**Kick-off: body-powered arm prosthesis for above-elbow amputees**

We supply limb-fitting clinics. They need an arm that works from the wearer's own shoulder movements, for people who cannot rely on charging or electronics. Expect 150 a year, the left arm first.

**Fit**
- The socket follows each wearer's scan. The reference stump is about 85 mm wide and ends in a 44 mm radius.
- Stump end to elbow axis: at most 100 mm. Elbow axis to longest fingertip: 400 to 500 mm.
- Complete mass: at most 1.6 kg.
- Clinics exchange hands, so keep the M12 x 1.5 hand thread and 50 mm wrist seat. Harness webbing is 20 mm.

**Movement**
- Elbow: from within 10° of straight to at least 120°. It can be locked at least every 20°, with at most 7 mm of play at the fingertips.
- Upper arm turns at least 45° each way and holds 2 N m. Wrist turns at least 75° each way and holds 1 N m. The other hand sets both.
- Hand opens at least 55 mm, pinches with 10 N and holds without effort. Opening it must not move the elbow.

**What a wearer can give**
- Spreading the shoulder blades: 30 mm. Swinging the stump forward: 90 mm. Both at up to 100 N.
- Pushing the stump down and back: 20 mm at up to 20 N.

**Loads**
- 1 kg in the hand with the elbow locked.
- 50 N m on the locked elbow, either way: leaning on the hand with 120 N.
- The forearm falling from its highest locked position with 1 kg in the hand.
- A hard shrug: 300 N in a control line.

**Daily life**
- Sweat, rain and dust. The hand should look natural.
- A clinic must be able to replace the hand's control line with hand tools, without opening the elbow.

# The design

## What the brief does to the elbow

I estimate the forearm at 0.46 kg and the gloved hand at 0.48 kg, centred 130 and 350 mm from the axis.

- Empty forearm, level: (0.46 × 0.13 + 0.48 × 0.35) × 9.81 = 2.2 N m.
- With 1 kg at 405 mm: 2.2 + 4.0 = 6.2 N m.
- Falling from 130° to 5°: 6.2 × (cos 5° − cos 130°) = 10 J.
- Leaning on the hand: 50 N m, eight times the payload case. This sizes the lock.

## The main choices

| Question | Chosen | Alternative, and why it loses |
|---|---|---|
| Control lines | Three, one per body movement | One rope for forearm and hand: lifting needs 63 N, but the hand starts to open at 37 N, so it would drop its load |
| Elbow lock | Toothed dog in a notched sector | Friction lock at the same 16 mm radius: 50 N m needs 3.1 kN of friction, or 21 kN of clamping at a coefficient of 0.15 |
| Shaft to forearm | Steel saddle reaching 105 mm into the shell | Square holes in the nylon walls: 25 N m per wall on an 8 mm square crushes 3 mm of nylon |
| Hand rope | Pulley block at the wrist | Direct pull: about 186 N with the glove on. The block halves it and doubles 9 mm of travel to 18 mm, which the wearer has |

## A lock that doesn't rely on friction

The sector has 16 mm radius, is 9.5 mm thick and has seven notches, every 20° from 10° to 130°. The dog's tooth bears at about 15.5 mm, so 50 N m becomes 3.2 kN. The dog's pin lies level with the tooth, so this force runs straight into the pin and does not lift the dog. The tooth is 2.9 mm wide and the dog is hardened 420 steel. Tooth bending is about 500 MPa, an estimate to be tested. A 2 mm tooth would see 1050 MPa and begin to yield near 60 N m, too little margin for someone leaning on it. The wide notches need the 20° steps: between them stand 2.2 mm of sector, where 15° steps would leave 0.9 mm.

A cam with three high and three low flats lifts and drops the dog. A pawl moves it one tooth per pull, so pulls lock and free in turn. The lever swings 70° at 13.1 mm radius, about 15 mm of rope.

Sector, stop arm and saddle are pressed on an 8 mm square shaft, so they add no play. If one shaft end took all 50 N m, it would see about 500 MPa, which hardened 420 bears. The saddle's two arms turn the moment into 50 / (2 × 0.09) = 280 N at each end of an arm, which nylon can take.

The stop arm meets a polyurethane buffer at 5° and the base plate at 135°.

## Turning the upper arm and wrist

Both joints use a disc spring set to 410 N. On the cork disc it gives 410 N × 20.5 mm × 0.35 = 2.9 N m. On the acetal ring it gives 410 N × 11.2 mm × 0.25 = 1.15 N m, plus the washer's share. Pins in curved slots end the travel at 60° and 90°.

From the axis, plate, cork and cup take 43 mm. The lock line and a 20 mm duct for sweat and the pull-in sock take the rest, up to the stump at 88 mm.

## A hand that closes itself

Two springs of 48 N act on a 13 mm lever. Thumb and fingers move together through a crossed link, so the pinch is 2 × 48 × 13 / (47 + 0.58 × 89) = 12.7 N before friction. Fully open, the springs reach about 91 N each, and the rod needs 2 × 91 × 10.0 / 16.4 = 111 N. I allow 75 N more for the glove, so the rope carries up to 93 N.

## Routing the three lines

- **Hand:** 1.6 mm rope in an unbroken 4 mm conduit, from the socket across the elbow to a wall in the forearm. Bending the elbow therefore doesn't pull it.
- **Lift:** the rope lies on a 35 mm quadrant at every angle. Full bend takes 130° × 35 mm = 79 mm. Its conduit ends in a horn on the elbow housing, which turns with the forearm, so the rope meets the quadrant however the arm is turned.
- **Lock:** 1 mm rope up through the turntable and out at the socket's front.

On the socket, the hand and lift conduits end in swivelling retainers. Four-bar buckles set the straps.

## Pieces and how to make them at 150 a year

| Pieces | Material | Process, and what it asks |
|---|---|---|
| Socket, forearm shell, housing, hand shells, finger covers | PA12 | Powder sintering: no tooling, and each socket can differ. Load-bearing threads go into metal |
| Glove | Silicone | Moulded round a core and peeled off |
| Yoke | Aluminium 7075-T6 | Milled, bores reamed in line |
| Turntable | Aluminium 7075-T6 | Turned, then milled and drilled |
| Base plate, wrist adapter, hand base | Aluminium 6061-T6 | Turned, then milled or drilled |
| Sector, dog, index wheel, stop arm, anchor retainers | Stainless 420 | Milled and hardened. Fitted squares and the dog's bore are ground afterwards |
| Elbow shaft | Stainless 420 | Turned, flats milled, hardened, ground |
| Saddle, finger and thumb cores, clevis, hangers, pawl | Stainless 420 | Laser-cut flat shapes, bent where needed, hardened. The saddle's squares are ground afterwards |
| Hand frame, cage, lever, sliding retainer | Stainless 304 | Laser-cut, bent where needed, pin bores reamed |
| Most pins, sleeves, collars, spool, rotator | Stainless 303 | Turned |
| Bushes, links, pull rod, thumb hub | Phosphor bronze | Turned or laser-cut |
| Friction disc; ring and sheave | Cork; acetal | Cut from sheet; the sheave turned |
| Buckles, lock springs | Stainless 301 | Laser-cut; coiled |
| Grip springs | Spring steel, zinc-coated | Coiled |
| Straps; rear tab | Webbing; leather | Cut, sewn, riveted |

Bought: standard screws, nuts, washers, dowels, clips, rivets, inserts, disc springs, shim and the 15 × 15 mm buffer.

## Building it, and changing the hand rope

1. Press the bushes into the yoke. Fit buffer, dog, sector and stop arm, then add sleeves and saddle and press the shaft through.
2. Build the lock under the base plate and screw the plate to the yoke.
3. Add cork, cup, spring and nut. Slide on the housing. File the forearm shell's grooves, which are sintered undersize, until they take the saddle without clearance, and slide the forearm on.
4. Screw in the finished hand, pick the shim that brings its keyway under the set screw, and attach the pulley block through the hatch.
5. Fit glove, socket and harness.

For a new hand rope, roll the glove down, open the hatch and unscrew the cable nipple with a tommy bar. The elbow stays closed.

## Check against the brief

- Socket: drawn for the reference stump; each wearer's scan must replace that shape. Stump end to axis: met, 88 mm. Axis to fingertip: met, about 450 mm.
- Mass: to be weighed. Estimates lie between 1.3 and 1.45 kg.
- Hand thread, wrist seat, webbing: met, M12 × 1.5, 50 mm and 20 mm.
- Elbow range and steps: met, 5° to 135°, every 20°. The steps are the price of a positive lock.
- Locked play: to be tested. Tooth, bush and pin clearances give about 5 mm. The saddle adds none, since the shell's grooves are filed to fit it. With 0.15 mm of clearance each way it could add 1 to 3 mm if the screws that clamp it slipped, and the play could reach 8 mm.
- Upper arm and wrist range: met, 60° and 90°, set by the other hand against friction. Holding torque: to be tested, 2.9 and 1.15 N m calculated.
- Hand opening: the linkage gives about 65 mm, but 55 mm within the wearer's 100 N isn't shown; it hangs on the cure for the hand pull below. Pinch: to be tested, 12.7 N before friction. Holding without effort: met, by the springs.
- Hand opens without moving the elbow: met while it is locked. Unlocked, the unbroken conduit keeps the hand's rope from pulling it, but whether the harness tugs the lift strap must be tried.
- Hand pull: travel met, 18 mm. **Force missed at full opening.** If the conduit loses a third, 93 N at the wrist asks about 140 N of the wearer. A softer glove is the first remedy. It must take at most 22 N instead of 75 N (2 × 100 × 2/3 − 111), or the block needs a third fall of rope: 186 / 3 × 1.5 = 93 N, over 27 of the 30 mm. That is tight, so it must be tried with the real glove and conduit, and the room for a second sheave at the wall checked.
- Lift pull: travel met, 79 mm. Force to be tested: 63 N at the quadrant, plus conduit friction. Lifting 1 kg would take 177 N, so the wearer sets the elbow first or helps with the other hand.
- Lock pull: 15 mm and about 14 N unloaded. **Missed with 1 kg in the hand**, where the loaded tooth takes about three times the force to draw. A longer lever using all 20 mm would still need 3 × 14 × 15 / 20 = 32 N. Question to the buyer: may the other hand lift the forearm first? Taking only the load out of the hand is not enough: the empty forearm, level, could still ask 14 + 28 × 2.2 / 6.2 = 24 N, also a miss against 20 N. The same push slackens the lift rope, so the forearm may sink before the tooth catches; how far has to be worked out before release.
- 1 kg with the elbow locked: met at the elbow, 6.2 N m against a 50 N m lock. With the upper arm raised sideways by more than about 28°, the load can turn the upper-arm joint: 6.2 × sin 28° = 2.9 N m. This stays open. The buyer must say whether the arm has to hold 1 kg in that pose; if so, the joint needs more friction or a lock.
- 50 N m: to be tested. The tooth should begin to yield near 60 × (2.9 / 2)² = 126 N m. The turntable cup's 5 mm floor sees an estimated 220 MPa, and its 7075-T6 yields near 500 MPa. The hand takes the same 120 N, which puts 14 N m on the wrist; the strength of fingers, frame and rotator is still to be calculated.
- Fall with 1 kg: to be tested. I estimate 68 N m at the buffer, shared by the shaft's two ends. It takes the turntable cup's floor to 220 × 68 / 50 = 300 MPa. 6061-T6 would give, near 275 MPa, so the cup is 7075-T6, which yields near 500 MPa.
- 300 N shrug: to be tested. The hanger's bend sees an estimated 500 MPa.
- Sweat, rain, dust: to be tested. The coated grip springs will rust first if their coating is damaged.
- Natural look: to be judged by wearers; a tinted glove covers hand and wrist. Rope change: met, with a hand swaging tool for the last ball.

Two pulls are still missed, and the arm can't be released until they are cured: the hand's at full opening and the lock's under load. The model has neither the softer glove nor the third fall of rope, and nothing that eases the loaded tooth. If the buyer rules out help from the other hand, a lock that draws under load with at most 20 N has to be worked out.

design.py (build123d, millimetres) builds the pieces and their assembly, and ends with product, the parts list, where each made piece names the folder of its shop programs. Its other words: bodies: what moves as one, the first standing still; joins: how the copies of a body hold; joints: a tree, each at 0 in the pose drawn; flexible: thin and springy; stops: copies that meet at the end of a range; loops: pins that close a linkage; followers: pushed along until they touch; springs: their two ends; cables: drawn only; order: each copy with the way it comes from, and how far; show: about six seconds of the product at work; stands: false if it is held, hung or bolted down; mounted: what a wall, door or bench holds; along: threaded on before the wire is fixed; pushed: stays until it is moved on; bends: pressed aside as the other moves; in_place: wound, tied or threaded where it sits; limbs: a latch, tab or flap that bends as part of its piece; carries: the load of its use; yearly: how many are made in a year; spec: the ratings, loads, sizes and flows of such a product; tools: tool points with their payload. Part 1 of 4:

FILE: design.py
"""Body-powered above-elbow arm prosthesis, left side: socket, friction turntable, elbow with an alternating lock
forearm, friction wrist, spring-closed frame hand, silicone glove and triple-control harness."""
import functools
import math

from build123d import *


# ---------------------------------------------------------------- axes
PIVOT_HEIGHT = 35.8
ARM_LEAN, FOREARM_RISE, HAND_ROLL = 8, 8, -15  # the elbow is drawn locked in its 90 degree notch
FLEXION = 90 - ARM_LEAN + FOREARM_RISE
STRAIGHT, BENT = 5, 135  # limits of the elbow
ARM_TURN, WRIST_TURN, GRIP_OPEN = 60, 90, 30
GRIP_SHUT = -2.5  # the pads meet 4 mm before this stop, so the springs load the fingertips
WRIST_AT = 300

UPPER = Pos(0, 0, PIVOT_HEIGHT) * Rot(0, ARM_LEAN, 0)  # at the pivot: z up the arm, x to the back, y toward the body
FORE = Pos(0, 0, PIVOT_HEIGHT) * Rot(0, FOREARM_RISE, 0)  # at the pivot: -x toward the wrist
HAND = FORE * Pos(-WRIST_AT, 0, 0) * Rot(HAND_ROLL, 0, 0)  # at the wrist: y toward the palm, z toward the thumb
OUTWARD, INWARD, DISTAL, FLIP = Rot(90, 0, 0), Rot(-90, 0, 0), Rot(0, -90, 0), Rot(180, 0, 0)
UPRIGHT = Plane((0, 0, 0), x_dir=(0, 0, 1), z_dir=(0, 1, 0))
ON_FLOOR = (Align.CENTER, Align.CENTER, Align.MIN)
HANGING = (Align.CENTER, Align.CENTER, Align.MAX)


def polar(radius, angle, about=(0, 0)):
    return about[0] + radius * math.cos(math.radians(angle)), about[1] + radius * math.sin(math.radians(angle))


def bearing(a, b):
    return math.degrees(math.atan2(b[1] - a[1], b[0] - a[0]))


def acos(value):
    return math.degrees(math.acos(value))


def meeting(a, radius_a, b, radius_b, side):
    """Where two links that swing about a and b meet."""
    span = math.dist(a, b)
    return polar(radius_a, bearing(a, b) + side * acos((radius_a**2 + span**2 - radius_b**2) / (2 * radius_a * span)), a)


# ---------------------------------------------------------------- screws and fits
PITCH = {3: 0.5, 4: 0.7, 8: 1.25, 12: 1.5}
TAP_DRILL = {3: 2.5, 4: 3.3, 12: 10.5}
CLEAR = {3: 3.4, 4: 4.5}
SINK = {3: 6.72, 4: 8.96}  # ISO 10642 heads
TAP_RUN_OUT = 1.5
PRESS, PIN_PRESS, RUN = 0.04, 0.03, 0.06  # on the shaft's diameter
EDGE = 0.3
PIN_D, PIN_HOLE, PIN_HEAD = 3.96, 4.1, (7, 1)
CLIP_END = [(3.2, 0.65), (PIN_D, 1.2)]  # groove for DIN 6799 3.2
WASHER = {3: (3.2, 7, 0.5), 4: (4.3, 9, 0.8), 8: (8.4, 16, 1.6)}
DISC_SPRING = (8.2, 16, 0.6, 0.7)  # DIN 2093 B16 as tightened, 410 N
TAKE_UP = 0.8  # a friction nut can follow the wear this far
RIVET_D, RIVET_HOLE, RIVET_HEAD, RIVET_GRIP = 4, 4.2, (7, 2.4), 5

# ---------------------------------------------------------------- upper-arm rotation
# 410 N on the cork hold 3 N m.
PLATE_D, PLATE_Z, PLATE_T = 60.6, 20, 5
CORK_T, CORK_SQUEEZE = 1.5, 0.02
SEAM = PLATE_Z + PLATE_T + CORK_T - CORK_SQUEEZE
CUP_D, CUP_FLOOR, CUP_H, STUD_D = 60, 5, 16.5, 10
STUD_HEAD = 1.5
TURNTABLE = [(CUP_D, CUP_H, 0.5)], [(STUD_D, CUP_FLOOR), (49, CUP_H - CUP_FLOOR)]
BASE_PLATE = [(PLATE_D, PLATE_T, 0.5)], [(STUD_D, PLATE_T)]
STUD = [(13, STUD_HEAD), (STUD_D + PRESS, PLATE_T), (STUD_D - RUN, CORK_T + CUP_FLOOR - TAKE_UP), (8, 13.5, 0.8)], []
FERRULE_AT, FERRULE_D, FERRULE_SEAT, FERRULE_H, CONDUIT_SEAT = (10, 8.5), 8, 6, 6.5, 5
ROPE_D, CONDUIT_D, GROOVE_W = 1.6, 4, 2
ROPE_HOLE, ROPE_FLARE, CONDUIT_THREAD = 2.2, 0.6, 6  # the wound steel conduit screws into an M4 thread at each end
LINER_D, LINER_LENGTH, LINER_FLANGE = 6, 9, 2
LINER = [(8, LINER_FLANGE), (LINER_D, LINER_LENGTH)], [(ROPE_HOLE, LINER_FLANGE + LINER_LENGTH, ROPE_FLARE)]
FERRULE = [(FERRULE_SEAT + PRESS, PLATE_T), (FERRULE_D, FERRULE_H)], [(2, PLATE_T + FERRULE_H - CONDUIT_SEAT), (CONDUIT_D + 0.1, CONDUIT_SEAT)]

# ---------------------------------------------------------------- socket; rows: height, front, back, outer side, inner side, fullness
SOCKET_WALL = 2.5
SOCKET_ROWS = [(SEAM, -33.3, 33.3, -33.3, 33.3, 2), (44, -34.5, 34.5, -34, 34, 2), (60, -35.5, 35.5, -35, 35, 2), (87, -37, 38.5, -37.5, 37, 2),
               (116, -39.5, 41, -41, 39, 2.1), (145, -44.5, 43, -44, 41, 2.1), (172, -50, 44, -46, 42, 2.1), (186, -53.5, 43.5, -47, 42, 2.1),
               (201, -60, 42, -47, 42, 2.1), (223, -66, 38, -47, 42, 2.1), (245, -69, 32, -45, 40, 2.1), (259, -68, 27, -42, 36, 2.1),
               (268, -60, 21, -38, 31, 2.1), (276, -45, 14, -32, 23, 2.1), (283, -37, 3, -23, 10, 2), (286, -25, -10, -12, -2, 2)]
SOCKET_MOUTH = [(56, 158), (40, 160), (24, 171), (14.5, 198), (12, 232), (17, 263), (28, 292)]  # open from the armpit up, 95 mm between the wings
MOUTH_SKEW = 12  # the rear wing reaches further round
WING_PATCH = [(-66, 188), (-57, 201), (-53, 213), (-44.5, 236), (-43, 247), (-46, 256), (-58, 274)]
PATCH_RISE, PATCH_EYELET, PATCH_SLIT = 1.4, Plane((-56, -28, 249), z_dir=(-0.7, -0.7, 0.2)), [(-52.5, 255), (-46.5, 251.5)]
STUMP_FLOOR, STUMP_RADIUS = 88, 44
DUCT_D, DUCT_WALL, DUCT_BEND, DUCT_ANGLE = 20, 2, (70, 16), 90  # leads the pull-in sock, and sweat, out at the inner side, past the turntable's closed room
SOCKET_SCREW_Z, SOCKET_SCREW_R = 38.5, 33.6
SOCKET_SCREWS = [-148 + 90 * k for k in range(4)]
UPPER_RETAINER = Rot(0, 0, -45) * Pos(35.3, 0, 54) * Rot(0, 90, 0) * Rot(0, 0, 132)
LIFT_RETAINER = Rot(0, 0, 43) * Pos(44, 0, 125) * Rot(0, 94, 0) * Rot(0, 0, 191)  # on the back, below the armpit
INSERT_SEAT = 4.5
LOCK_CABLE_EXIT = Rot(0, 0, 130) * Pos(32, 0, 81) * Rot(0, 15, 0)  # flush, since the bent forearm comes close

# ---------------------------------------------------------------- elbow
HOUSING_R, HOUSING_WALL, HOUSING_TOP = 32.5, 2, 25.2
STRIP_W, STRIP_FACE, STRIP_FLANGE = 12.2, 31.8, 14.8
YOKE_IN, YOKE_OUT, YOKE_FRONT, YOKE_BACK = 17, 23, -16, 17
CHEEK_BOTTOM, CHEEK_ROUND = -10.5, 10
BAR_FRONT, BAR_TOP, BAR_R, BAR_FILLET = 8.5, -8.5, 28, 5.5  # the bar behind the shaft takes the lock's dog and the bumper
BAR_BEVEL, BAR_BEVEL_ANGLE = 6, 30  # its back follows the housing
YOKE_SCREWS = [(x, side * (YOKE_IN + YOKE_OUT) / 2) for x in (-11, 12) for side in (-1, 1)]
YOKE_THREAD, HOUSING_THREAD = 6, 7.5
HOUSING_SCREW_SEAT = 5  # head to yoke
HOUSING_SCREWS = [Pos(12.5, YOKE_OUT, 0) * INWARD, Pos(YOKE_FRONT, YOKE_IN + 3.4, 7) * DISTAL]
# The shaft is ground to a light press in the ground squares of saddle, sector and stop arm, so none of them has play. At 44 HRC each of its two ends bears 65 N m
SHAFT_A, SHAFT_CORNER, SHAFT_D, SHAFT_PRESS, SHAFT_THREAD = 8, 1.2, 9.8, 0.02, 13
SLEEVE_D, SLEEVE_PILOT, SLEEVE_PLAY, BUSH_D, BUSH_FLANGE = 12, 1.5, 0.03, 14, 1
STACK = YOKE_IN - BUSH_FLANGE - 0.2  # sector and stop arm reach this far to each side
SADDLE_IN, SADDLE_T, SADDLE_W, SADDLE_EYE, SADDLE_REACH, SADDLE_BEND = 32.2, 2.5, 8, 15, 105, 4
SADDLE_KNEE, SADDLE_LEAN = 50, 2  # from here its arms lean in with the shell's taper; they bear on the flanks of two grooves in its wall
SADDLE_PLAY, SADDLE_END_PLAY = 0.02, 0.5  # the grooves are sintered undersize and filed to fit each saddle
SADDLE_OUT = SADDLE_IN + SADDLE_T
SADDLE_CORNER = 8  # two bends at each corner leave room for the brake's punch
SADDLE_ARM = SADDLE_REACH - SADDLE_T - SADDLE_CORNER
SADDLE_TAPER = SADDLE_ARM - SADDLE_BEND / 2  # the arms narrow from their eyes to here
SHAFT_PILOT = SHAFT_A - 0.1  # drilled before broaching
SHAFT_RELIEF = 1.5  # a counterbore in each end takes the run-out of the pivot screw's thread
COLLAR_D, COLLAR_T, COLLAR_BORE = 10.5, 1.5, 8  # the pivot screws clamp the saddle through these, steel on steel
COLLAR = [(COLLAR_D, COLLAR_T, 0.1)], [(COLLAR_BORE, COLLAR_T, 0.1)]
SHAFT_END = COLLAR_BORE - 0.1, 1.2  # finds the squares, and centres a collar
SHAFT_BODY = 2 * (SADDLE_OUT - 0.1)
SHAFT_LENGTH = SHAFT_BODY + 2 * SHAFT_END[1]
SHAFT = [SHAFT_END, (SHAFT_D - 0.02, SHAFT_BODY), SHAFT_END], []
BUSH = [(17, BUSH_FLANGE), (BUSH_D + PRESS, YOKE_OUT - YOKE_IN)], [(SLEEVE_D, BUSH_FLANGE + YOKE_OUT - YOKE_IN)]
SLEEVE_LENGTH = SADDLE_IN - STACK + SLEEVE_PILOT
SLEEVE = [(SLEEVE_D - SLEEVE_PLAY - PRESS, SLEEVE_LENGTH, 0.2)], [(SHAFT_D, SLEEVE_LENGTH, 0.2)]  # the bush closes as it is pressed in
# The forearm falls from the top notch with 3.6 J, and with 1 kg in the hand with 10 J: they squeeze the bumper 32 and 48 %, with 32 and 68 N m
BUMPER_AT, BUMPER_D, BUMPER_H, BUMPER_STUD, OVERTRAVEL = (9, -18), 15, 15, 8, 24
ELBOW_HUB, PADDLE_ROOT, PADDLE_KNEE, PADDLE_TIP, PADDLE_FILLET = 14, 5, 7.5, 2, 2.6
PADDLE_X = BAR_FRONT - BUMPER_H  # its face, with the elbow straight
STOP_POCKET, STOP_DEPTH = ((-17.5, -7), (-4, 16.3), 2.1), 1.5  # in the base plate, for the paddle's tip
PADDLE_REACH = (PLATE_Z + STOP_DEPTH - PADDLE_TIP / 2 + (PADDLE_X - PADDLE_TIP / 2) * polar(1, BENT - STRAIGHT)[1]) / polar(-1, BENT - STRAIGHT)[0]
DOWEL_AT, DOWEL_D, DOWEL_HOLE, DOWEL_SEAT = polar(8.8, 130), 2, 2.1, 4.5  # clocks the stop arm's square to the sector's until the shaft is in
PIVOT_HEAD_D, PIVOT_HEAD_RIM, PIVOT_HEAD_H, PIVOT_SHANK, PIVOT_KEY = 12, 0.8, 3, 12, 3
PIVOT_PROFILE = [(1.5, -PIVOT_SHANK), (2, 0.5 - PIVOT_SHANK), (2, 0), (PIVOT_HEAD_D / 2, 0), (PIVOT_HEAD_D / 2, PIVOT_HEAD_RIM)]
PIVOT_DOME = (PIVOT_HEAD_D**2 / 4 + (PIVOT_HEAD_H - PIVOT_HEAD_RIM) ** 2) / (2 * (PIVOT_HEAD_H - PIVOT_HEAD_RIM))

# ---------------------------------------------------------------- elbow lock
# It is rated 50 N m: these put 3.2 kN and 500 MPa on the tooth, which begins to yield near 126 N m. With 1 kg in the hand it takes three times the usual pull to draw.
# Tooth, pin and bushes leave 0.6 degrees of lost motion, under 5 mm at the fingertips.
NOTCHES = [10 + 20 * k for k in range(7)]
SECTOR_R, SECTOR_T, SECTOR_BOSS, SECTOR_FACE, NOTCH_W, NOTCH_AT = 16, 9.5, 0.8, -3.5, 3, 15
SECTOR_RIM = NOTCHES[0] - 55, NOTCHES[-1] + 15  # the tooth stays on the rim while the bumper gives
SECTOR_LENGTH, STOP_ARM_T = STACK + SECTOR_FACE, STACK - SECTOR_FACE
CAM_AT, CAM_LOW, CAM_HIGH, CAM_FACING = (21, 8.5), 5, 8, 200  # a high flat turns the dog 9 degrees and lifts its tooth 0.5 clear
DOG_AT, DOG_HUB, DOG_NOSE, DOG_ROOT, DOG_CREST, DOG_PLAY, DOG_LIFT = (12.8, -15.5), 3.6, (-19, 2), 1.3, 0.5, 0.1, 9.4
DOG_TOOTH = NOTCH_W - DOG_PLAY
DOG_T, FINGER_T, FINGER_ROUND, FINGER_FACE, SPIGOT_D, SPIGOT_H = 9.9, 2, 1.5, (-6.5, 3), 6, 3.2
DOG_PIN_D, DOG_BORE, DOG_PIN_LENGTH, DOG_PIN_END, DOG_PIN_WAY = 4, 4.03, 24, -19.5, 5.2
DOG_WIRE, DOG_COIL_R, DOG_TURNS, DOG_FREE, DOG_HOOK_AT, DOG_CORNER = 0.8, 3.7, 2, -35, 10, 1  # 3 N on the tooth
TEETH, TOOTH_TIP, TOOTH_ROOT, TOOTH_FILLET, TOOTH_CREST = 6, 6.9, 4.2, 0.8, 0.3
CAM_Y, CAM_T, RATCHET_T = -3.9, 4.5, 3.9
CAM_BOSS_D, CAM_BOSS_H = 9, 0.2  # squeezes the wave washer, which holds the wheel while the pawl returns
DOG_SLOT, DOG_FLOOR, DOG_SLOT_CORNER = (CAM_Y - DOG_T - 0.2, CAM_Y + FINGER_T + SPIGOT_H + 0.2), -21.8, 1.6
CAGE_T, CAGE_SIDES, CAGE_WEB = 1.5, (-4.5, 13.4), (-6.5, 4.5)
CAGE_SCREWS = [(CAM_AT[0] - 3.2, 0), (CAM_AT[0] + 1.2, 7.5)]
LEVER_Y, LEVER_T, LEVER_REACH, LEVER_REST, LEVER_HUB, LEVER_BORE = 4.7, 2, 13.1, 215, 4.8, 5.6
LOST_MOTION = 10
LEVER_SWING = 360 / TEETH + LOST_MOTION  # 15 mm of lock cable
TOE_R = 2
TOE_END = -5.3, PLATE_Z - CAM_AT[1] - CAGE_T - TOE_R  # the lever's toe ends the pull, on the cage's web
PAWL_R, PAWL_REST, PAWL_LAG, PAWL_NOSE_R, PAWL_KNEE = 10.5, 265, 45, 5.05, (8, 30)
PAWL_T, PAWL_HUB, PAWL_TAIL, PAWL_TAIL_ANGLE, PAWL_BORE, PAWL_PIN_D, PAWL_PIN_TAIL = 2, 3, 5, 350, 3.2, 3, 2.8
PAWL_AT = polar(PAWL_R, PAWL_REST)
SLOT_END = PAWL_REST - LEVER_SWING - 4
PAWL_Y = LEVER_Y - 0.2 - PAWL_T
MANDREL_D = 7
CAM_PIN = [(9, 1), (MANDREL_D - RUN, CAGE_SIDES[1] + CAGE_T - LEVER_Y - LEVER_T - 0.1), (LEVER_BORE - 0.1, LEVER_T + 0.3),
           (PIN_D, CAM_Y + CAM_T + RATCHET_T - CAGE_SIDES[0] + CAGE_T + 0.05), *CLIP_END], []
PAWL_PIN = [(4.5, 0.8), (PAWL_PIN_D + PIN_PRESS, LEVER_Y + LEVER_T - PAWL_Y + 0.1), (PAWL_PIN_TAIL, 8.7)], []
RETURN_WIRE, RETURN_R, RETURN_TURNS, RETURN_LEG, RETURN_FREE = 1, 5, 5, 9.5, -50  # 4.5 N in the rope at rest, 11 N at the end of the pull
LEVER_EYE, SWIVEL_D, SWIVEL_HEAD_D, SWIVEL_HEAD, LOCK_ROPE_D = polar(LEVER_REACH, LEVER_REST), 2.5, 4.5, 3.6, 1
SWIVEL = [(SWIVEL_HEAD_D, SWIVEL_HEAD), (SWIVEL_D - RUN, LEVER_T + 0.1), (1.9, 0.6), (SWIVEL_D - RUN, 1, 0.2)], []  # groove for DIN 6799 1.9
CLICK_WIRE, CLICK_R, CLICK_TURNS, CLICK_PITCH, CLICK_FREE, CLICK_CORNER = 0.4, 1.8, 2, 1.1, -25, 0.8  # open coils fill the pin

# ---------------------------------------------------------------- forearm; distance from the pivot and radius
FOREARM = [(-6, 36.6), (50, 36.5), (98, 35.1), (172, 32.3), (243, 29.1), (280, 28.1), (WRIST_AT, 28.1)]
SHELL_WALL, SHELL_FACE = 3.1, 36.2
SHELL_EDGE = [(-5, -38), (0, -32), (2.5, -20), (3.5, -3), (1, 7.5), (-7, 11.3), (-22, 13), (-50, 20), (-78, 28.5), (-97, 36.5)]
SCOOP_AT, SCOOP_R = 70, 20  # blunts the inside of the scoop's front edge
SWING_ROOM = 33, 39, 95  # the edge is pared to pass the housing and, fully bent, the socket
SADDLE_SCREW = (-39, 1.5)
FORE_RETAINER = Pos(SADDLE_SCREW[0], -SHELL_FACE, SADDLE_SCREW[1]) * OUTWARD * Rot(0, 0, 160)
CONDUIT_SLOT = [(-72, -39.5, 9.7), (-130, -20, 16.5)]
GUIDE_AT, GUIDE_T = 230, 9  # the wall across the forearm seats the hand's conduit and the ball on the rope's end
HATCH, HATCH_W, HATCH_LEDGE, HATCH_SEAT = (200, 284), 28, 2, 29.5  # under the glove on the inner side; the hand's cable is unhooked here
HATCH_SCREW = Pos(GUIDE_T / 2 - GUIDE_AT, HATCH_SEAT, 0) * INWARD
HATCH_INSERT = HATCH_SCREW * Pos(0, 0, -3)
# The lift rope lies on a grooved quadrant round the inner pivot screw at every angle. Its conduit ends in a horn on the elbow's housing, which turns with the forearm
LIFT_ARM, LIFT_LIP, LIFT_ARC, LIFT_WEB, LIFT_RISE = 35, 38, (20, 160), 3.5, 25
QUADRANT_BACK = 31  # here its lips run out, as a lead-in for the rope
SPOOL = [(12, 1, 0), (7, GROOVE_W), (12, 1)], [(CLEAR[3], GROOVE_W + 2)]  # the lift rope's eye swivels on it
SPOOL_PLACE = Pos(SADDLE_SCREW[0], SHELL_FACE, SADDLE_SCREW[1]) * INWARD
LIFT_Y = SHELL_FACE + 1 + GROOVE_W / 2
QUADRANT_Y, HORN_GAP = (LIFT_Y - 3.2, LIFT_Y + 2.8), 0.6
LIFT_LINE = Pos(0, LIFT_Y, 0) * Rot(0, -LIFT_RISE, 0) * Pos(0, 0, LIFT_ARM)  # x runs along the rope, from where it leaves the quadrant
HORN_NOSE, HORN_END, HORN_R = (12.5, 3.2, 1.2), 37, 4.8  # its nose hoods the groove
HORN_ROOT = [(11, 13, 2), (26, 14, 3), (26, 28, 3), (17.5, 46.5, 3.5), (11, 43, 2)]
HORN_FOOT = 8, -5  # inside the housing it lies round the yoke's corner and under the base plate, which take the conduit's thrust
HORN_SEAT = LIFT_LINE * Pos(HORN_END, 0, 0) * DISTAL
RETAINER_PLATE_D, RETAINER_PLATE_T = 15, 2
RETAINER_T, RETAINER_EYE, RETAINER_ARM, RETAINER_CLIP, RETAINER_CURL = 2, 10, (-4.5, 1.5), (16, 28), 270
RETAINER_BORE, RETAINER_SEAT = 5.2, RETAINER_PLATE_T + RETAINER_T + 0.1  # a retainer swivels on its plate's boss, under a washer
RETAINER_PLATE = ([(RETAINER_PLATE_D, RETAINER_PLATE_T - 1, 0), (RETAINER_PLATE_D, 1, 0.5), (RETAINER_BORE - 0.2, RETAINER_SEAT - RETAINER_PLATE_T, 0.1)],
                  [(CLEAR[3], RETAINER_SEAT, 0.1)])
BARREL_D, BARREL_Z = 6, 4.5
CURL_R = CONDUIT_D / 2 + 0.1
CURL_Y = RETAINER_ARM[1] + 0.5

# ---------------------------------------------------------------- wrist
WRIST_SEAT, ADAPTER_BODY, ADAPTER_RIM = 50, 9, 1.5
ADAPTER = [(WRIST_SEAT, ADAPTER_BODY, 0.5), (56, ADAPTER_RIM)], [(12, ADAPTER_BODY + ADAPTER_RIM)]
ADAPTER_SCREWS, ADAPTER_SCREW_AT = [45 + 90 * k for k in range(4)], 6.5
ADAPTER_HOLES, ADAPTER_HOLE_ANGLES = (15.5, 12), (180, 270, 0)
SHIM = (12, 18, 0.5)  # picked from 0.1 to 1.5 thick, so that the hand stud comes tight with its keyway under the set screw
SET_SCREW_ANGLE, SET_SCREW_LENGTH, SET_SCREW_WAY, DOG_POINT = 90 - HAND_ROLL, 8, 9, (2.5, 2)  # its point bears 8 N m
KEYWAY_W, KEYWAY_FLOOR, KEYWAY_LENGTH = 2.6, 4.2, 6
RADIAL_SEAT, RADIAL_THREAD = 27.8, 6
HAND_STUD, FLANGE_D, FLANGE_T, RING_T, BASE_T, JOURNAL_D, FRAME_T = 10, 30, 3.5, 1.5, 8, 12, 2
BASE_X = -FLANGE_T - RING_T
FRAME_X = BASE_X - BASE_T
ROTATOR_END, ROD_D = -28, 4
ROTATOR = ([(12, HAND_STUD - 2.5, 1), (9.6, 2.5), (FLANGE_D, FLANGE_T), (JOURNAL_D - RUN, RING_T + BASE_T + FRAME_T - TAKE_UP),  # hand stud M12 x 1.5
            (8, FRAME_X - FRAME_T + TAKE_UP - ROTATOR_END, 0.8)], [(ROD_D + 0.2, HAND_STUD - ROTATOR_END)])
HAND_BASE = [(WRIST_SEAT, BASE_T, 0.5)], [(JOURNAL_D, BASE_T)]
STOP_PIN_R, STOP_PIN_D, STOP_GROOVE = 10, 4, 3.5
FRAME_SCREWS = [(y, z) for y in (-7.5, 7.5) for z in (-13, 13)]
PALM_SCREWS = [60, 120, 240, 300]

# ---------------------------------------------------------------- hand mechanism
FRAME_IN, FRAME_W, FRAME_BORE = 18, 22, JOURNAL_D + 0.3
KNUCKLE, THUMB_PIVOT = (-80, 3), (-37, 13)
FINGER_PITCH, CORE_T, TANG_W, THUMB_TANG_W = 20, 2, 6, 10
FINGER_SHAFT_A, FINGER_SHAFT_CORNER, FINGER_SHAFT_THREAD, FINGER_JOURNAL_D, FINGER_BORE = 5, 0.5, 7, 10, 6.8
FINGER_SQUARE = FINGER_SHAFT_A + 0.08, FINGER_SHAFT_CORNER
FINGER_PILOT = FINGER_SHAFT_A + 0.15
FINGER_STACK = 1.5 * FINGER_PITCH + CORE_T / 2
FINGER_SHAFT_END, FINGER_SHAFT_LEAD = FINGER_STACK - 0.2, 0.3  # short of the stack, so that the screws clamp it
FINGER_COLLAR = FINGER_STACK - CORE_T - FRAME_IN - FRAME_T - 0.3
FINGER_JOURNAL = [(FINGER_JOURNAL_D - 0.1, FINGER_PITCH - CORE_T - FINGER_COLLAR), (13, FINGER_COLLAR)], [(FINGER_PILOT, FINGER_PITCH - CORE_T)]
FINGER_SPACER = [(9, FINGER_PITCH - CORE_T, 0.2)], [(FINGER_BORE, FINGER_PITCH - CORE_T)]
INNER_TANG, OUTER_TANG, THUMB_TANG = [(-88, -7), (-114, -0.5)], [(-86, -3.5), (-111, 4)], [(-49, 27), (-73, 54)]
PULL_CRANK, PULL_ANGLE, SPRING_CRANK, SPRING_ANGLE, THUMB_CRANK, THUMB_ANGLE = 16.5, -85, 13.5, 102, 18.5, 140
PULL_PIN_AT = polar(PULL_CRANK, PULL_ANGLE, KNUCKLE)
SPRING_PIN_AT = polar(SPRING_CRANK, SPRING_ANGLE, KNUCKLE)
LINK_PIN_AT = polar(THUMB_CRANK, THUMB_ANGLE, THUMB_PIVOT)
LINK_T, LINK_W, PULL_LINK, ROD_PIN_HOLE = 2, 8, 36, 3.1
THUMB_LINK = math.dist(PULL_PIN_AT, LINK_PIN_AT)
PULL_PIN_SHUT, PULL_PIN_OPEN = (polar(PULL_CRANK, PULL_ANGLE + grip, KNUCKLE) for grip in (GRIP_SHUT, GRIP_OPEN))
ROD_PIN_SHUT, ROD_PIN_X, ROD_PIN_OPEN = (x + math.sqrt(PULL_LINK**2 - y**2) for x, y in (PULL_PIN_SHUT, PULL_PIN_AT, PULL_PIN_OPEN))
ROD_SPARE, ROD_TRAVEL = ROD_PIN_X - ROD_PIN_SHUT, ROD_PIN_OPEN - ROD_PIN_X


def thumb_turn(grip):
    pin = polar(PULL_CRANK, PULL_ANGLE + grip, KNUCKLE)
    return round(THUMB_ANGLE - bearing(THUMB_PIVOT, meeting(THUMB_PIVOT, THUMB_CRANK, pin, THUMB_LINK, -1)), 2)


THUMB_SHUT, THUMB_OPEN = thumb_turn(GRIP_SHUT), thumb_turn(GRIP_OPEN)
FORK_X, FORK_D, FORK_LENGTH, FORK_SLOT, FORK_DEPTH, ROD_THREAD, ROD_PIN_D = ROTATOR_END - ROD_TRAVEL, 8, 13, 2.5, 9.5, 5.5, 3
ROD_LENGTH = HAND_STUD + ROD_SPARE + ROD_THREAD - FORK_X
PULL_ROD = [(ROD_D, ROD_LENGTH, 0.5), (FORK_D, FORK_LENGTH)], []
NIPPLE_D, NIPPLE_BODY, NIPPLE_THREAD, NIPPLE_HEAD, TOMMY_D, TOMMY_AT = 6, 12, 6.6, (9, 2), 2, 10.3
CLEVIS_T, CLEVIS_BEND, CLEVIS_IN, CLEVIS_W, CLEVIS_REACH, FALL = 1.5, 2.3, 14, 13, 18.5, 13  # the rope's two falls lie this far from the axis
NIPPLE = [(NIPPLE_D, NIPPLE_BODY + CLEVIS_T), NIPPLE_HEAD], []
CLEVIS_HOLE = NIPPLE_D + 0.6  # the block hangs loose under the nipple's head, so it follows the rope and doesn't bend the rod
SHEAVE_W, SHEAVE_GROOVE = CLEVIS_IN - 0.4, 2
SHEAVE_RIM = (2 * FALL + 2, (SHEAVE_W - SHEAVE_GROOVE) / 2)
SHEAVE = [SHEAVE_RIM, (2 * FALL - ROPE_D, SHEAVE_GROOVE), SHEAVE_RIM], [(PIN_HOLE, SHEAVE_W)]
SHEAVE_PIN = [PIN_HEAD, (PIN_D, CLEVIS_IN + 2 * CLEVIS_T + 0.05), *CLIP_END], []
GRIP_Z, HOOK_GROOVE, SPRING_BOSS = 5.5, 2.5, 3.6
CORE_FACE = (FINGER_PITCH + CORE_T) / 2
LINK_Z, THUMB_Z, THUMB_T, HUB_D, HOOK_SEAT, HUB_END = CORE_FACE + 0.2, 13.7, 3, 8, 6.4, FRAME_IN - 0.15
HUB_NUT, HUB_PITCH, HUB_HOLE, THUMB_FILLET = (11, 2.5), 0.75, HUB_D + 0.1, 4  # the nut clamps the hardened core on the hub's flange; they bear 100 N across the tip
THUMB_HUB = ([(HOOK_SEAT + 0.7, HUB_END - GRIP_Z - HOOK_GROOVE / 2), (HOOK_SEAT, HOOK_GROOVE), (HOOK_SEAT + 0.7, 2 * GRIP_Z - HOOK_GROOVE), (HOOK_SEAT, HOOK_GROOVE),
              (HOOK_SEAT + 0.7, THUMB_Z - GRIP_Z - HOOK_GROOVE / 2 - HUB_NUT[1] - 0.4), (HUB_D, THUMB_T + HUB_NUT[1] + 0.4, 0.4), (13, HUB_END - THUMB_Z - THUMB_T, 0.2)], [(PIN_HOLE, 2 * HUB_END)])
HUB_THREAD = HUB_END + THUMB_Z - HUB_NUT[1] - 0.4, HUB_END + THUMB_Z + 1
THUMB_AXLE = [PIN_HEAD, (PIN_D, 2 * (FRAME_IN + FRAME_T) + 0.05), *CLIP_END], []
PULL_PIN = [PIN_HEAD, (PIN_D, LINK_Z + LINK_T + 0.1 + CORE_FACE + 0.05), *CLIP_END], []
SPRING_PIN = [PIN_HEAD, (PIN_D, 2 * CORE_FACE + 0.05), *CLIP_END], []
LINK_PIN_SEAT = 3
LINK_PIN = [PIN_HEAD, (PIN_D, THUMB_Z - LINK_Z + 0.1), (LINK_PIN_SEAT + PIN_PRESS, THUMB_T)], []
GRIP_WIRE, GRIP_OUTER, GRIP_COILS, GRIP_STRETCH = 1.7, 10.6, 17, 6.8  # 48 to 92 N each; the hooks see 1030 MPa
GRIP_WAY = bearing(SPRING_PIN_AT, THUMB_PIVOT)
GRIP_ENDS = polar(-PIN_D / 2 - GRIP_WIRE, GRIP_WAY, SPRING_PIN_AT), polar(HOOK_SEAT / 2 + GRIP_WIRE, GRIP_WAY, THUMB_PIVOT)
GRIP_LENGTH = math.dist(*GRIP_ENDS)

# ---------------------------------------------------------------- glove; rows: x, back, palm, little-finger side, thumb side, fullness
GLOVE_WALL, STALL_WALL, GLOVE_PLAY, PALM_WALL = 1.2, 2.7, 0.2, 2
CUFF_ROWS = [(WRIST_AT - s, *(way * (r + GLOVE_WALL + GLOVE_PLAY) for way in (-1, 1, -1, 1)), 2) for s, r in FOREARM[2:]]
GLOVE_ROWS = CUFF_ROWS + [(-7, -29.5, 29.5, -29.7, 29.7, 2), (-16, -29, 29.5, -31.5, 31, 2.05), (-29, -27, 28.5, -36, 35, 2.2), (-48, -24.5, 28, -40.5, 42, 2.3),
                          (-67, -23.5, 27, -39.5, 47, 2.4), (-80, -22.5, 26.5, -37.5, 47.5, 2.4), (-89, -18.5, 24.5, -35, 43, 2.4), (-96, -12, 19.5, -29.5, 36.5, 2.4),
                          (-99.5, -4, 11, -20, 26, 2.2)]
DIGITS = {  # centre line and radius
    "index": [(-66, -3, 33, 10), (-85, -4, 33.5, 11), (-106, 1, 30, 10.3), (-120, 11, 26.5, 10), (-127, 24, 23.5, 9.3), (-127, 36, 21, 8.6)],
    "middle": [(-66, -7, 14, 10), (-85, -8, 14, 11), (-107, -3, 12, 10.3), (-121, 6, 9, 10), (-129, 22, 6, 9.3), (-129, 36, 4, 8.6)],
    "ring": [(-66, -7, -4, 10), (-84, -8, -5, 11), (-104, -4, -7.5, 10.3), (-120, 3, -10, 9.8), (-132, 16, -13.5, 9), (-141, 32, -17, 8)],
    "little": [(-64, -2, -25, 10), (-80, -3, -26.5, 10.8), (-99, 0, -28, 10.5), (-112, 6, -29.5, 9.8), (-122, 13, -31, 9), (-129, 20, -32.5, 8)],
    "thumb": [(-36, 8, 12, 14), (-47, 28, 14, 15), (-62, 47, 15, 13), (-82, 58, 16, 11.5), (-105, 57.5, 14.5, 11), (-126, 53.2, 12.5, 11)]}
WRIST_FOLDS, FOLD_SECTION = (8, 26), (9, 2)  # two soft ridges round the wrist
PALM_SHELL, PALM_HOOD = (-1, -78), 8  # beyond the knuckles only the palm goes on, over the springs' crank
COVER_ROOT, THUMB_ROOT = -89, 30
PINCH_Y, PAD_GAP = 43.4, 0.6  # flat pads on thumb, index and middle finger, moulded this far apart

# ---------------------------------------------------------------- harness; folds: straight run before it, skew, angle, radius
WEBBING_W, WEBBING_T, TAB_W, TAB_T, HARNESS_Y = 20, 1, 25, 1.5, 22
LOOP_FOLDS = [(38, -33, 65, 10), (37, -27, -187, 3), (57, 30, -86, 40), (96, -28, -43, 39), (19, 16, -149, 17), (62, -53, 86, 24), (10.6, -58, -56.9, 3)]
CONTROL_FOLDS = [(17.5, -25, -72, 4), (25, -37, 133, 6), (56, -13, -98.5, 2)]
BUCKLE_FOLDS = [(78, 0, -180, 1), (42, 0, 55, 3), (20, 0, -55, 3), (15, -23, -180, 3.3)]
SHOULDER_FOLDS = [(42, 22, -180, 1.2), (14, -26, 180, 1.065)]
FRONT_FOLDS, LOCK_FOLDS = [(80, 5, -180, 14)], [(36, 0, 180, 1), (28, 0, -180, 1)]
KEEPER_FOLDS, LIFT_FOLDS = [(28, -3, -180, 1)], [(25, 4, 180, 3.2)]
ELASTIC_FOLDS = [(47, 57, -132, 2), (38, -58, 43, 2), (23, 23, 180.1, 2), (73, 57, 169.5, 2)]
EYE_R, EYE_DIP, EYE_BACK = 1.8, 45, 1.5
BUCKLE_T, BAR_W, BUCKLE_BARS = 1.5, 3, (0, 6.2, 13.3, 20.5)
WEAVE_ANGLE, WEAVE_R, STRAND_GAP = 68, 1, 0.03  # pulled taut, both strands bend 46 degrees over the third bar; at a friction of 0.3 that holds 1.8 times the pull
HANGER_NOSE, HANGER_BEND, HANGER_TAB, HANGER_TAB_W, HANGER_TILT = 9, 2.3, 5.5, 9, 30  # the tab stands square to the rope, and its hole points at the strap's bar
HANGER_REACH = HANGER_NOSE * polar(1, HANGER_TILT)[0] + (HANGER_BEND + BUCKLE_T / 2) * (polar(1, HANGER_TILT)[1] + 1)
RING_WIRE, RING_BARS, RING_W, RING_CORNER = 3, 15, TAB_W + 4, 3
TAB_RIVETS, TAB_FOOT, RIVET_SEAT = (8, 18), 24, RIVET_GRIP - WASHER[4][2] - TAB_T  # each of the socket's three tabs bears 220 N at 18 MPa, under washers


def laid(x, y, height, heading, back=False):
    """A strap that starts square to the y axis, with its height over the pivot."""
    ahead = polar(1, heading)
    return Location(Plane((x, y, PIVOT_HEIGHT + height), x_dir=(ahead[0], 0, ahead[1]), z_dir=(0, 1 if back else -1, 0)))


def eye_run(thickness):
    """From a strap's eye to where its end lies on the strap again."""
    cos, sin = polar(1, EYE_DIP)
    return (EYE_R * (1 + cos) - 0.05 - (EYE_BACK + thickness) * (1 - cos)) / sin


def sewn_eye(run, thickness=WEBBING_T):
    return [(run, 0, 180 + EYE_DIP, EYE_R), (eye_run(thickness), 0, -EYE_DIP, EYE_BACK)]


def first_eye(tail, thickness=WEBBING_T):
    return [(tail, 0, EYE_DIP, EYE_BACK), (eye_run(thickness), 0, -180 - EYE_DIP, EYE_R)]


def eye_length(thickness):
    return polar(EYE_R + EYE_BACK + thickness, EYE_DIP)[1] + polar(eye_run(thickness), EYE_DIP)[0]


def weave(run):
    """After that run, a strand passes through the slot between a buckle's last two bars."""
    cos, sin = polar(1, WEAVE_ANGLE)
    outside = WEAVE_R + WEBBING_T + STRAND_GAP
    return [(run, 0, -WEAVE_ANGLE, outside), ((2 * EYE_R - STRAND_GAP - (outside + WEAVE_R + WEBBING_T) * (1 - cos)) / sin, 0, WEAVE_ANGLE, WEAVE_R)]


WEAVE_START = BUCKLE_BARS[2] + BAR_W / 2


def buckled(tail):
    """From the tail under the fourth bar, over the third and round the second, and back the same way on top of itself."""
    return weave(tail) + first_eye(WEAVE_START - BUCKLE_BARS[1] - eye_length(WEBBING_T)) + weave(WEAVE_START - BUCKLE_BARS[1])


# Straps: folds, last run, width, thickness
ARMPIT_LOOP = LOOP_FOLDS, 18, WEBBING_W, WEBBING_T
BUCKLE_STRAP = BUCKLE_FOLDS + sewn_eye(16), 8, WEBBING_W, WEBBING_T
CONTROL_STRAP = buckled(12) + CONTROL_FOLDS + sewn_eye(30), 14, WEBBING_W, WEBBING_T
SHOULDER_STRAP = buckled(22) + SHOULDER_FOLDS, 105, WEBBING_W, WEBBING_T
FRONT_STRAP = FRONT_FOLDS + sewn_eye(55), 30, WEBBING_W, WEBBING_T
LOCK_STRAP = buckled(22) + LOCK_FOLDS + sewn_eye(42), 30, WEBBING_W, WEBBING_T
LIFT_KEEPER = KEEPER_FOLDS + sewn_eye(25), 18, WEBBING_W, WEBBING_T
LIFT_STRAP = buckled(22) + LIFT_FOLDS + sewn_eye(50), 30, WEBBING_W, WEBBING_T
ELASTIC_STRAP = ELASTIC_FOLDS, 30, WEBBING_W, TAB_T
TOP_TAB = [(40, 0, -90, 2)] + sewn_eye(38, TAB_T), 30, WEBBING_W, TAB_T
REAR_TAB = first_eye(9, TAB_T) + [(16.3, -16, 80, 2)], TAB_FOOT, TAB_W, TAB_T


# ---------------------------------------------------------------- shapes that several pieces share
def blend(rows, count):
    """Rows at even steps, on curves that pass through the given ones and never overshoot them."""
    steps = [math.hypot(b[0] - a[0], max(abs(v - u) for u, v in zip(a[1:5], b[1:5]))) for a, b in zip(rows, rows[1:])]
    rates = [[(v - u) / h for u, v in zip(a, b)] for a, b, h in zip(rows, rows[1:], steps)]
    slopes = [rates[0], *([2 * p * q / (p + q) if p * q > 0 else 0 for p, q in zip(a, b)] for a, b in zip(rates, rates[1:])), rates[-1]]
    out = []
    for i in range(count):
        s, k = i * sum(steps) / (count - 1), 0
        while k < len(steps) - 1 and s > steps[k]:
            s, k = s - steps[k], k + 1
        t, h = s / steps[k], steps[k]
        out.append([(1 + 2 * t) * (1 - t) ** 2 * a + t * (1 - t) ** 2 * h * p + t * t * (3 - 2 * t) * b + t * t * (t - 1) * h * q
                    for a, b, p, q in zip(rows[k], rows[k + 1], slopes[k], slopes[k + 1])])
    return out


def inset(rows, wall):
    """The rows of the surface that lies one wall further in; it runs past the open first end."""
    out, way = [], math.copysign(1, rows[-1][0] - rows[0][0])
    for k, row in enumerate(rows):
        a, b = rows[max(k - 1, 0)], rows[min(k + 1, len(rows) - 1)]
        tilts = [math.atan2((b[i] - a[i]) * (-1) ** i, abs(b[0] - a[0])) for i in range(1, 5)]
        along = wall * sum(map(math.sin, tilts)) / 4
        across = [min((wall - along * math.sin(t)) / math.cos(t), 2 * wall, key=abs) for t in tilts]
        out.append((row[0] + way * (along if k else -1), *(row[i] - d * (-1) ** i for i, d in enumerate(across, 1)), row[5]))
    return out


def oval(x, y0, y1, z0, z1, fullness):
    turns = [polar(1, 18 * k - 36) for k in range(20)]
    reach = [(abs(c) ** fullness + abs(s) ** fullness) ** (-1 / fullness) for c, s in turns]
    points = [(x, (y0 + y1 + (y1 - y0) * c * r) / 2, (z0 + z1 + (z1 - z0) * s * r) / 2) for (c, s), r in zip(turns, reach)]
    return Wire([Edge.make_spline(points, periodic=True, parameters=list(range(21)))])


@functools.cache
def socket_body(wall=0):
    return Solid.make_loft([UPRIGHT * oval(*row) for row in blend(inset(SOCKET_ROWS, wall) if wall else SOCKET_ROWS, 36)])


@functools.cache
def hand_body(wall=0):
    return Solid.make_loft([oval(*row) for row in blend(inset(GLOVE_ROWS, wall) if wall else GLOVE_ROWS, 48)])


@functools.cache
def digit_body(name, wall=0):
    """A finger or the thumb: circles along its centre line, closed by a round tip."""
    path = Edge.make_spline([knot[:3] for knot in DIGITS[name]])
    radii = [row[1] - wall for row in blend([(20 * k, knot[3]) for k, knot in enumerate(DIGITS[name])], 14)]
    rings = [(path @ (k / 13), path % (k / 13), r) for k, r in enumerate(radii)]
    end, way, r = rings[-1]
    rings += [(end + way * polar(r, a)[1], way, polar(r, a)[0]) for a in (25, 48, 68, 82)]
    return Solid.make_loft([Wire.make_circle(r, Plane(at, x_dir=way.cross(Vector(0, 0, 1)), z_dir=way)) for at, way, r in rings])


def contour(steps, bore=False):
    """(radius, z) along steps of (diameter, length[, chamfer]). Corners are chamfered, except beside a groove and down a bore; a slight step is a taper."""
    points, z, sizes = [], 0, [step[0] for step in steps]
    groove = [0 < k < len(steps) - 1 and sizes[k - 1] > d < sizes[k + 1] for k, d in enumerate(sizes)]
    for k, (d, length, *edge) in enumerate(steps):
        ends = []
        for other, at, way in ((k - 1, z, 1), (k + 1, z + length, -1)):
            outer = not 0 <= other < len(steps)
            c = (edge or [EDGE])[0]
            if not outer and (bore or groove[other] or d <= sizes[other]):
                ends.append((d / 2, at))
            elif not outer and d - sizes[other] < 2.5 * c:
                ends.append((d / 2, at + way * 2 * c))
            else:
                ends += [(d / 2 + (c if bore else -c), at), (d / 2, at + way * c)][::way]
        points, z = points + ends, z + length
    return list(dict.fromkeys(points))


def section(outside, inside):
    """Half the section of a turned piece, about z."""
    outer = contour(outside)
    inner = contour(inside, bore=True) if inside else [(0, 0), (0, outer[-1][1])]
    return Face(Wire.make_polygon([(r, 0, z) for r, z in outer + inner[::-1]]))


def lobed(*circles):
    """The outline that a taut band makes round circles (x, y, r), given anticlockwise."""
    pairs = list(zip(circles, circles[1:] + circles[:1]))
    normals = [bearing(a, b) - acos((a[2] - b[2]) / math.dist(a[:2], b[:2])) for a, b in pairs]
    edges = []
    for (a, b), normal, following in zip(pairs, normals, normals[1:] + normals[:1]):
        edges.append(Edge.make_line(polar(a[2], normal, a), polar(b[2], normal, b)))
        if b[2]:
            turn = (following - normal) % 360
            edges.append(Edge.make_three_point_arc(*(polar(b[2], normal + turn * f, b) for f in (0, 0.5, 1))))
    return Face(Wire(edges))


def arc_slot(radius, first, last, pin, play=0.2):
    """A curved slot whose ends stop a pin at those two angles."""
    short = math.degrees(play / 2 / radius)
    with BuildSketch() as slot:
        SlotArc(Edge.make_three_point_arc(*(polar(radius, a) for a in (first + short, (first + last) / 2, last - short))), pin + play)
    return slot.sketch


def square_hole(across, corner):
    with BuildSketch() as square:
        RectangleRounded(across, across, corner)
    return square.sketch


def channel(inside, depth, thickness, radius):
    """The section of a U with that inner radius: the back lies on y = 0, the legs point to +y."""
    with BuildSketch() as u:
        Rectangle(inside + 2 * thickness, depth, align=(Align.CENTER, Align.MIN))
        fillet(u.vertices().group_by(Axis.Y)[0], radius + thickness)
        with Locations((0, thickness)):
            RectangleRounded(inside, 2 * depth, radius, align=(Align.CENTER, Align.MIN), mode=Mode.SUBTRACT)
    return u.sketch


def tapped(d, depth):
    """A blind tapped hole that goes down from z = 0, with the tap drill's run-out and point."""
    pilot, end = TAP_DRILL[d] / 2, -depth - TAP_RUN_OUT
    corners = [(0, 0.5), (d / 2, 0.5), (d / 2, -depth), (pilot, -depth), (pilot, end), (0, end - 0.6 * pilot)]
    return Solid.revolve(Face(Wire.make_polygon([(r, 0, z) for r, z in corners])), 360, Axis.Z)


def dowel_hole(d, depth, tight=PIN_PRESS):
    """A blind hole that goes down from z = 0 and is reamed tight for a dowel, with the drill's run-out and point."""
    seat, pilot, end = (d - tight) / 2, d / 2 - 0.1, -depth - 1
    corners = [(0, 0.5), (seat, 0.5), (seat, -depth), (pilot, -depth), (pilot, end), (0, end - 0.6 * pilot)]
    return Solid.revolve(Face(Wire.make_polygon([(r, 0, z) for r, z in corners])), 360, Axis.Z)


def sunk(d, depth, above=6):
    """The seat of a countersunk screw whose head lies on z = 0."""
    head, hole = SINK[d] / 2, CLEAR[d] / 2
    corners = [(0, above), (head, above), (head, 0), (hole, hole - head), (hole, -depth), (0, -depth)]
    return Solid.revolve(Face(Wire.make_polygon([(r, 0, z) for r, z in corners])), 360, Axis.Z)


def radial(angle, radius, z):
    return Rot(0, 0, angle) * Pos(radius, 0, z) * Rot(0, 90, 0)


def wire_path(start, heading, toward, moves):
    """A wire's centre line along moves of ("FEED", length), ("TURN", angle) and ("BEND", angle, radius[, pitch, preload])."""
    at, ahead, side, edges = Vector(start), Vector(heading), Vector(toward), []
    for kind, amount, *more in moves:
        if kind == "FEED":
            edges.append(Edge.make_line(at, at + ahead * amount))
            at += ahead * amount
        elif kind == "TURN":
            side = side.rotate(Axis((0, 0, 0), ahead), amount)
        else:
            radius, pitch, axis = more[0], (more + [0])[1], Axis((0, 0, 0), ahead.cross(side))
            count = math.ceil(amount / 90) if pitch else 1
            turn, climb = amount / count, axis.direction * pitch / (2 * math.pi * radius)
            for k in range(count):
                points = [at + (side - side.rotate(axis, turn * f) + climb * math.radians(turn * f)) * radius for f in (0, 0.25, 0.5, 0.75, 1)]
                ways = [ahead + climb * (k > 0), ahead.rotate(axis, turn) + climb * (k < count - 1)]
                edges.append(Edge.make_spline(points, ways, scale=False) if pitch else Edge.make_three_point_arc(*points[::2]))
                at, ahead, side = points[-1], ahead.rotate(axis, turn), side.rotate(axis, turn)
    return Wire(edges)


def bent_wire(d, start, heading, toward, moves):
    return Solid.sweep(Face(Wire.make_circle(d / 2, Plane(start, z_dir=heading))), wire_path(start, heading, toward, moves))


def fold_allowance(angle, radius, thickness):
    return math.radians(abs(angle)) * (radius + thickness / 2)


def fold_move(fold, thickness, share=1):
    """From where a strap's straight run starts to a share of the way round the fold that ends it."""
    run, skew, angle, radius = fold
    centre = thickness + radius if angle > 0 else -radius
    creep = share * fold_allowance(angle, radius, thickness) * math.tan(math.radians(skew))
    return Pos(run, 0, centre) * Rot(0, 0, -skew) * Rot(0, -angle * share, 0) * Pos(0, creep, -centre) * Rot(0, 0, skew)


def after_folds(folds, thickness):
    return functools.reduce(lambda at, fold: at * fold_move(fold, thickness), folds, Location())

def strap(folds, last, width, thickness):
    """A straight strap that starts along x, lying on z = 0, and runs round its folds."""
    def cut(at, skew=0):
        slant = width / 2 * math.tan(math.radians(skew))
        return [(at * Pos(side * slant, side * width / 2, z)).position for side, z in ((-1, 0), (1, 0), (1, thickness), (-1, thickness))]

    def straight(a, b):
        return [Face(Wire.make_polygon([a[k - 1], a[k], b[k], b[k - 1]])) for k in range(4)]

    at = Location()
    edge = cut(at)
    faces = [Face(Wire.make_polygon(edge))]
    for fold in folds:
        count = 4 + int(abs(fold[2]) / 20)
        cuts = [cut(at * fold_move(fold, thickness, k / count), fold[1]) for k in range(count + 1)]
        faces += [*straight(edge, cuts[0]), *Shell.make_loft([Wire.make_polygon(corners) for corners in cuts]).faces()]
        at, edge = at * fold_move(fold, thickness), cuts[-1]
    end = cut(at * Pos(last, 0, 0))
    return Solid(Shell([*faces, *straight(edge, end), Face(Wire.make_polygon(end))])).fix()


def eye_centre(strap_sizes):
    """The middle of the eye at a strap's far end."""
    folds, _, _, thickness = strap_sizes
    return after_folds(folds[:-2], thickness) * Pos(folds[-2][0], 0, thickness + EYE_R)


def threaded(buckle, strap_sizes):
    """Where a strap's tail starts, past the buckle's fourth bar."""
    on_third_bar = buckle * Pos(WEAVE_START, 0, EYE_R - STRAND_GAP) * Rot(0, 180, 0)
    return on_third_bar * after_folds(strap_sizes[0][:2], WEBBING_T).inverse()


LOOP_PLACE = laid(100, HARNESS_Y + WEBBING_T, 214, 88)
JUNCTION_Y = (LOOP_PLACE * after_folds(LOOP_FOLDS, WEBBING_T)).position.Y  # buckle strap and shoulder strap are sewn on the loop's crossing
BUCKLE_STRAP_PLACE = laid(105.5, JUNCTION_Y, 223, 198, back=True)
TOP_TAB_PLACE = UPPER * Pos(-37.5, -12, 285.5) * Rot(0, -14, 0) * Rot(0, 0, 90)
ELASTIC_PLACE = UPPER * Rot(0, 0, 126) * Pos(45, 0, 138) * Rot(0, 90, 200) * Pos(-sum(TAB_RIVETS) / 2, 0, 0)
FRONT_PLACE = laid(25, JUNCTION_Y + 3 * WEBBING_T - 0.05, 197, 90)
KEEPER_PLACE = laid(54, JUNCTION_Y + 3 * WEBBING_T - 0.05, 223, 262)
BUCKLES = [place * eye_centre(sizes) for place, sizes in ((BUCKLE_STRAP_PLACE, BUCKLE_STRAP), (FRONT_PLACE, FRONT_STRAP), (KEEPER_PLACE, LIFT_KEEPER), (TOP_TAB_PLACE, TOP_TAB))]
CONTROL_PLACE, LOCK_STRAP_PLACE, LIFT_STRAP_PLACE, SHOULDER_PLACE = map(threaded, BUCKLES, (CONTROL_STRAP, LOCK_STRAP, LIFT_STRAP, SHOULDER_STRAP))
HANGERS = [place * eye_centre(sizes) for place, sizes in ((CONTROL_PLACE, CONTROL_STRAP), (LOCK_STRAP_PLACE, LOCK_STRAP), (LIFT_STRAP_PLACE, LIFT_STRAP))]
REAR_EYE = laid(91.5, -10.2, 215, 18)
REAR_TAB_PLACE = REAR_EYE * Pos(-eye_length(TAB_T) - REAR_TAB[0][0][0], 0, -EYE_R - 0.05)
REAR_FOOT = REAR_TAB_PLACE * after_folds(REAR_TAB[0], TAB_T) * Pos(TAB_FOOT, 0, 0) * Rot(0, 0, 180)
FEET = [TOP_TAB_PLACE, REAR_FOOT, ELASTIC_PLACE]
RIVETS = [foot * Pos(x, 0, 0) for foot in FEET for x in TAB_RIVETS]


# ---------------------------------------------------------------- socket and harness
def duct(d):
    moves = [("FEED", 8), ("BEND", *DUCT_BEND), ("FEED", 40)]
    return bent_wire(d, (0, 0, STUMP_FLOOR + 6), (0, 0, -1), (*polar(1, DUCT_ANGLE), 0), moves)


def make_socket():
    pads = [UPPER.inverse() * foot * Pos(sum(TAB_RIVETS) / 2, 0, 0) for foot in FEET]
    with BuildPart() as floor:  # under the stump
        with Locations((0, 0, STUMP_FLOOR + STUMP_RADIUS)):
            Sphere(STUMP_RADIUS + 2)
            Box(100, 100, 100, align=HANGING, mode=Mode.INTERSECT)
        add(duct(DUCT_D + 2 * DUCT_WALL))
        with Locations((0, 0, STUMP_FLOOR + STUMP_RADIUS)):
            Sphere(STUMP_RADIUS, mode=Mode.SUBTRACT)
    with BuildPart() as room:
        add(socket_body(SOCKET_WALL))
        split(bisect_by=Plane.XY.offset(SEAM + CUP_H))
        add(floor.part, mode=Mode.SUBTRACT)
    with BuildPart() as patch:
        with BuildSketch(Plane.XZ):
            with BuildLine():
                edge = Spline(*WING_PATCH)
                Polyline(edge @ 1, (-90, WING_PATCH[-1][1]), (-90, WING_PATCH[0][1]), edge @ 0)
            make_face()
            add(lobed(*[(*end, 0.6) for end in PATCH_SLIT]), mode=Mode.SUBTRACT)
        extrude(amount=60, both=True)
        add(socket_body(-PATCH_RISE), mode=Mode.INTERSECT)
    with BuildPart() as socket:
        add(socket_body())
        add(patch.part)
        with Locations(UPPER_RETAINER):
            Cylinder(7.5, 8, align=HANGING)
        for pad in pads:
            extrude(pad * lobed(*[(x - sum(TAB_RIVETS) / 2, 0, 6.5) for x in TAB_RIVETS]), -14)
        with Locations(LIFT_RETAINER):
            Cone(RETAINER_PLATE_D / 2 + 4, RETAINER_PLATE_D / 2, 6, align=HANGING)
        add(room.part, mode=Mode.SUBTRACT)
        add(duct(DUCT_D), mode=Mode.SUBTRACT)
        with BuildSketch(Plane.YZ.rotated((0, 0, MOUTH_SKEW))):
            with BuildLine():
                trim = Spline(*SOCKET_MOUTH)
                Polyline(trim @ 1, (80, SOCKET_MOUTH[-1][1]), (80, SOCKET_MOUTH[0][1]), trim @ 0)
            make_face()
        extrude(amount=100, both=True, mode=Mode.SUBTRACT)
        with Locations((0, 0, SEAM)):
            Cylinder(CUP_D / 2 + 0.1, CUP_H, align=ON_FLOOR, mode=Mode.SUBTRACT)
            Cone(CUP_D / 2 + 0.9, CUP_D / 2 - 0.1, 1, align=ON_FLOOR, mode=Mode.SUBTRACT)
        with Locations(*[radial(a, SOCKET_SCREW_R, SOCKET_SCREW_Z) for a in SOCKET_SCREWS]):
            add(sunk(4, 6), mode=Mode.SUBTRACT)
        with Locations(*[UPPER.inverse() * rivet * Pos(0, 0, -RIVET_SEAT) for rivet in RIVETS]):
            Cylinder(RIVET_HOLE / 2, 2 * RIVET_GRIP, mode=Mode.SUBTRACT)
            Cylinder(RIVET_HEAD[0] / 2 + 0.3, 8, align=HANGING, mode=Mode.SUBTRACT)  # the rivets' heads lie below the skin side
        with Locations(UPPER_RETAINER):
            Cylinder(4.5, 7, align=HANGING)
            Cylinder(2, 8, align=HANGING, mode=Mode.SUBTRACT)
        with Locations(LOCK_CABLE_EXIT):
            Cylinder(CONDUIT_D / 2 + 2, 16)
            Cylinder(CONDUIT_D / 2 + 0.2, 10, align=HANGING, mode=Mode.SUBTRACT)
            Cylinder(LOCK_ROPE_D, 35, align=ON_FLOOR, mode=Mode.SUBTRACT)
        with Locations(LIFT_RETAINER):
            Hole(2, INSERT_SEAT)
        with Locations(PATCH_EYELET):
            Cylinder(1.25, 20, mode=Mode.SUBTRACT)
    return socket.part


def make_eye_liner():
    """A conduit screws into it and leaves its thrust there; the rope runs on through its flared eye."""
    with BuildPart() as liner:
        revolve(section(*LINER), Axis.Z)
        with Locations(FLIP):
            add(tapped(4, CONDUIT_THREAD), mode=Mode.SUBTRACT)
    return liner.part


def make_armpit_loop():
    with BuildPart() as loop:
        add(strap(*ARMPIT_LOOP))
    return loop.part


def make_buckle_strap():
    with BuildPart() as keeper:
        add(strap(*BUCKLE_STRAP))
    return keeper.part


def make_control_strap():
    with BuildPart() as control:
        add(strap(*CONTROL_STRAP))
    return control.part


def make_lock_strap():
    with BuildPart() as lock:
        add(strap(*LOCK_STRAP))
    return lock.part


def make_lift_strap():
    with BuildPart() as lift:
        add(strap(*LIFT_STRAP))
    return lift.part


def make_lift_keeper():
    with BuildPart() as keeper:
        add(strap(*LIFT_KEEPER))
    return keeper.part


def make_shoulder_strap():
    """Carries the arm from the loop's crossing over the shoulder."""
    with BuildPart() as shoulder:
        add(strap(*SHOULDER_STRAP))
    return shoulder.part


def make_front_strap():
    with BuildPart() as front:
        add(strap(*FRONT_STRAP))
    return front.part
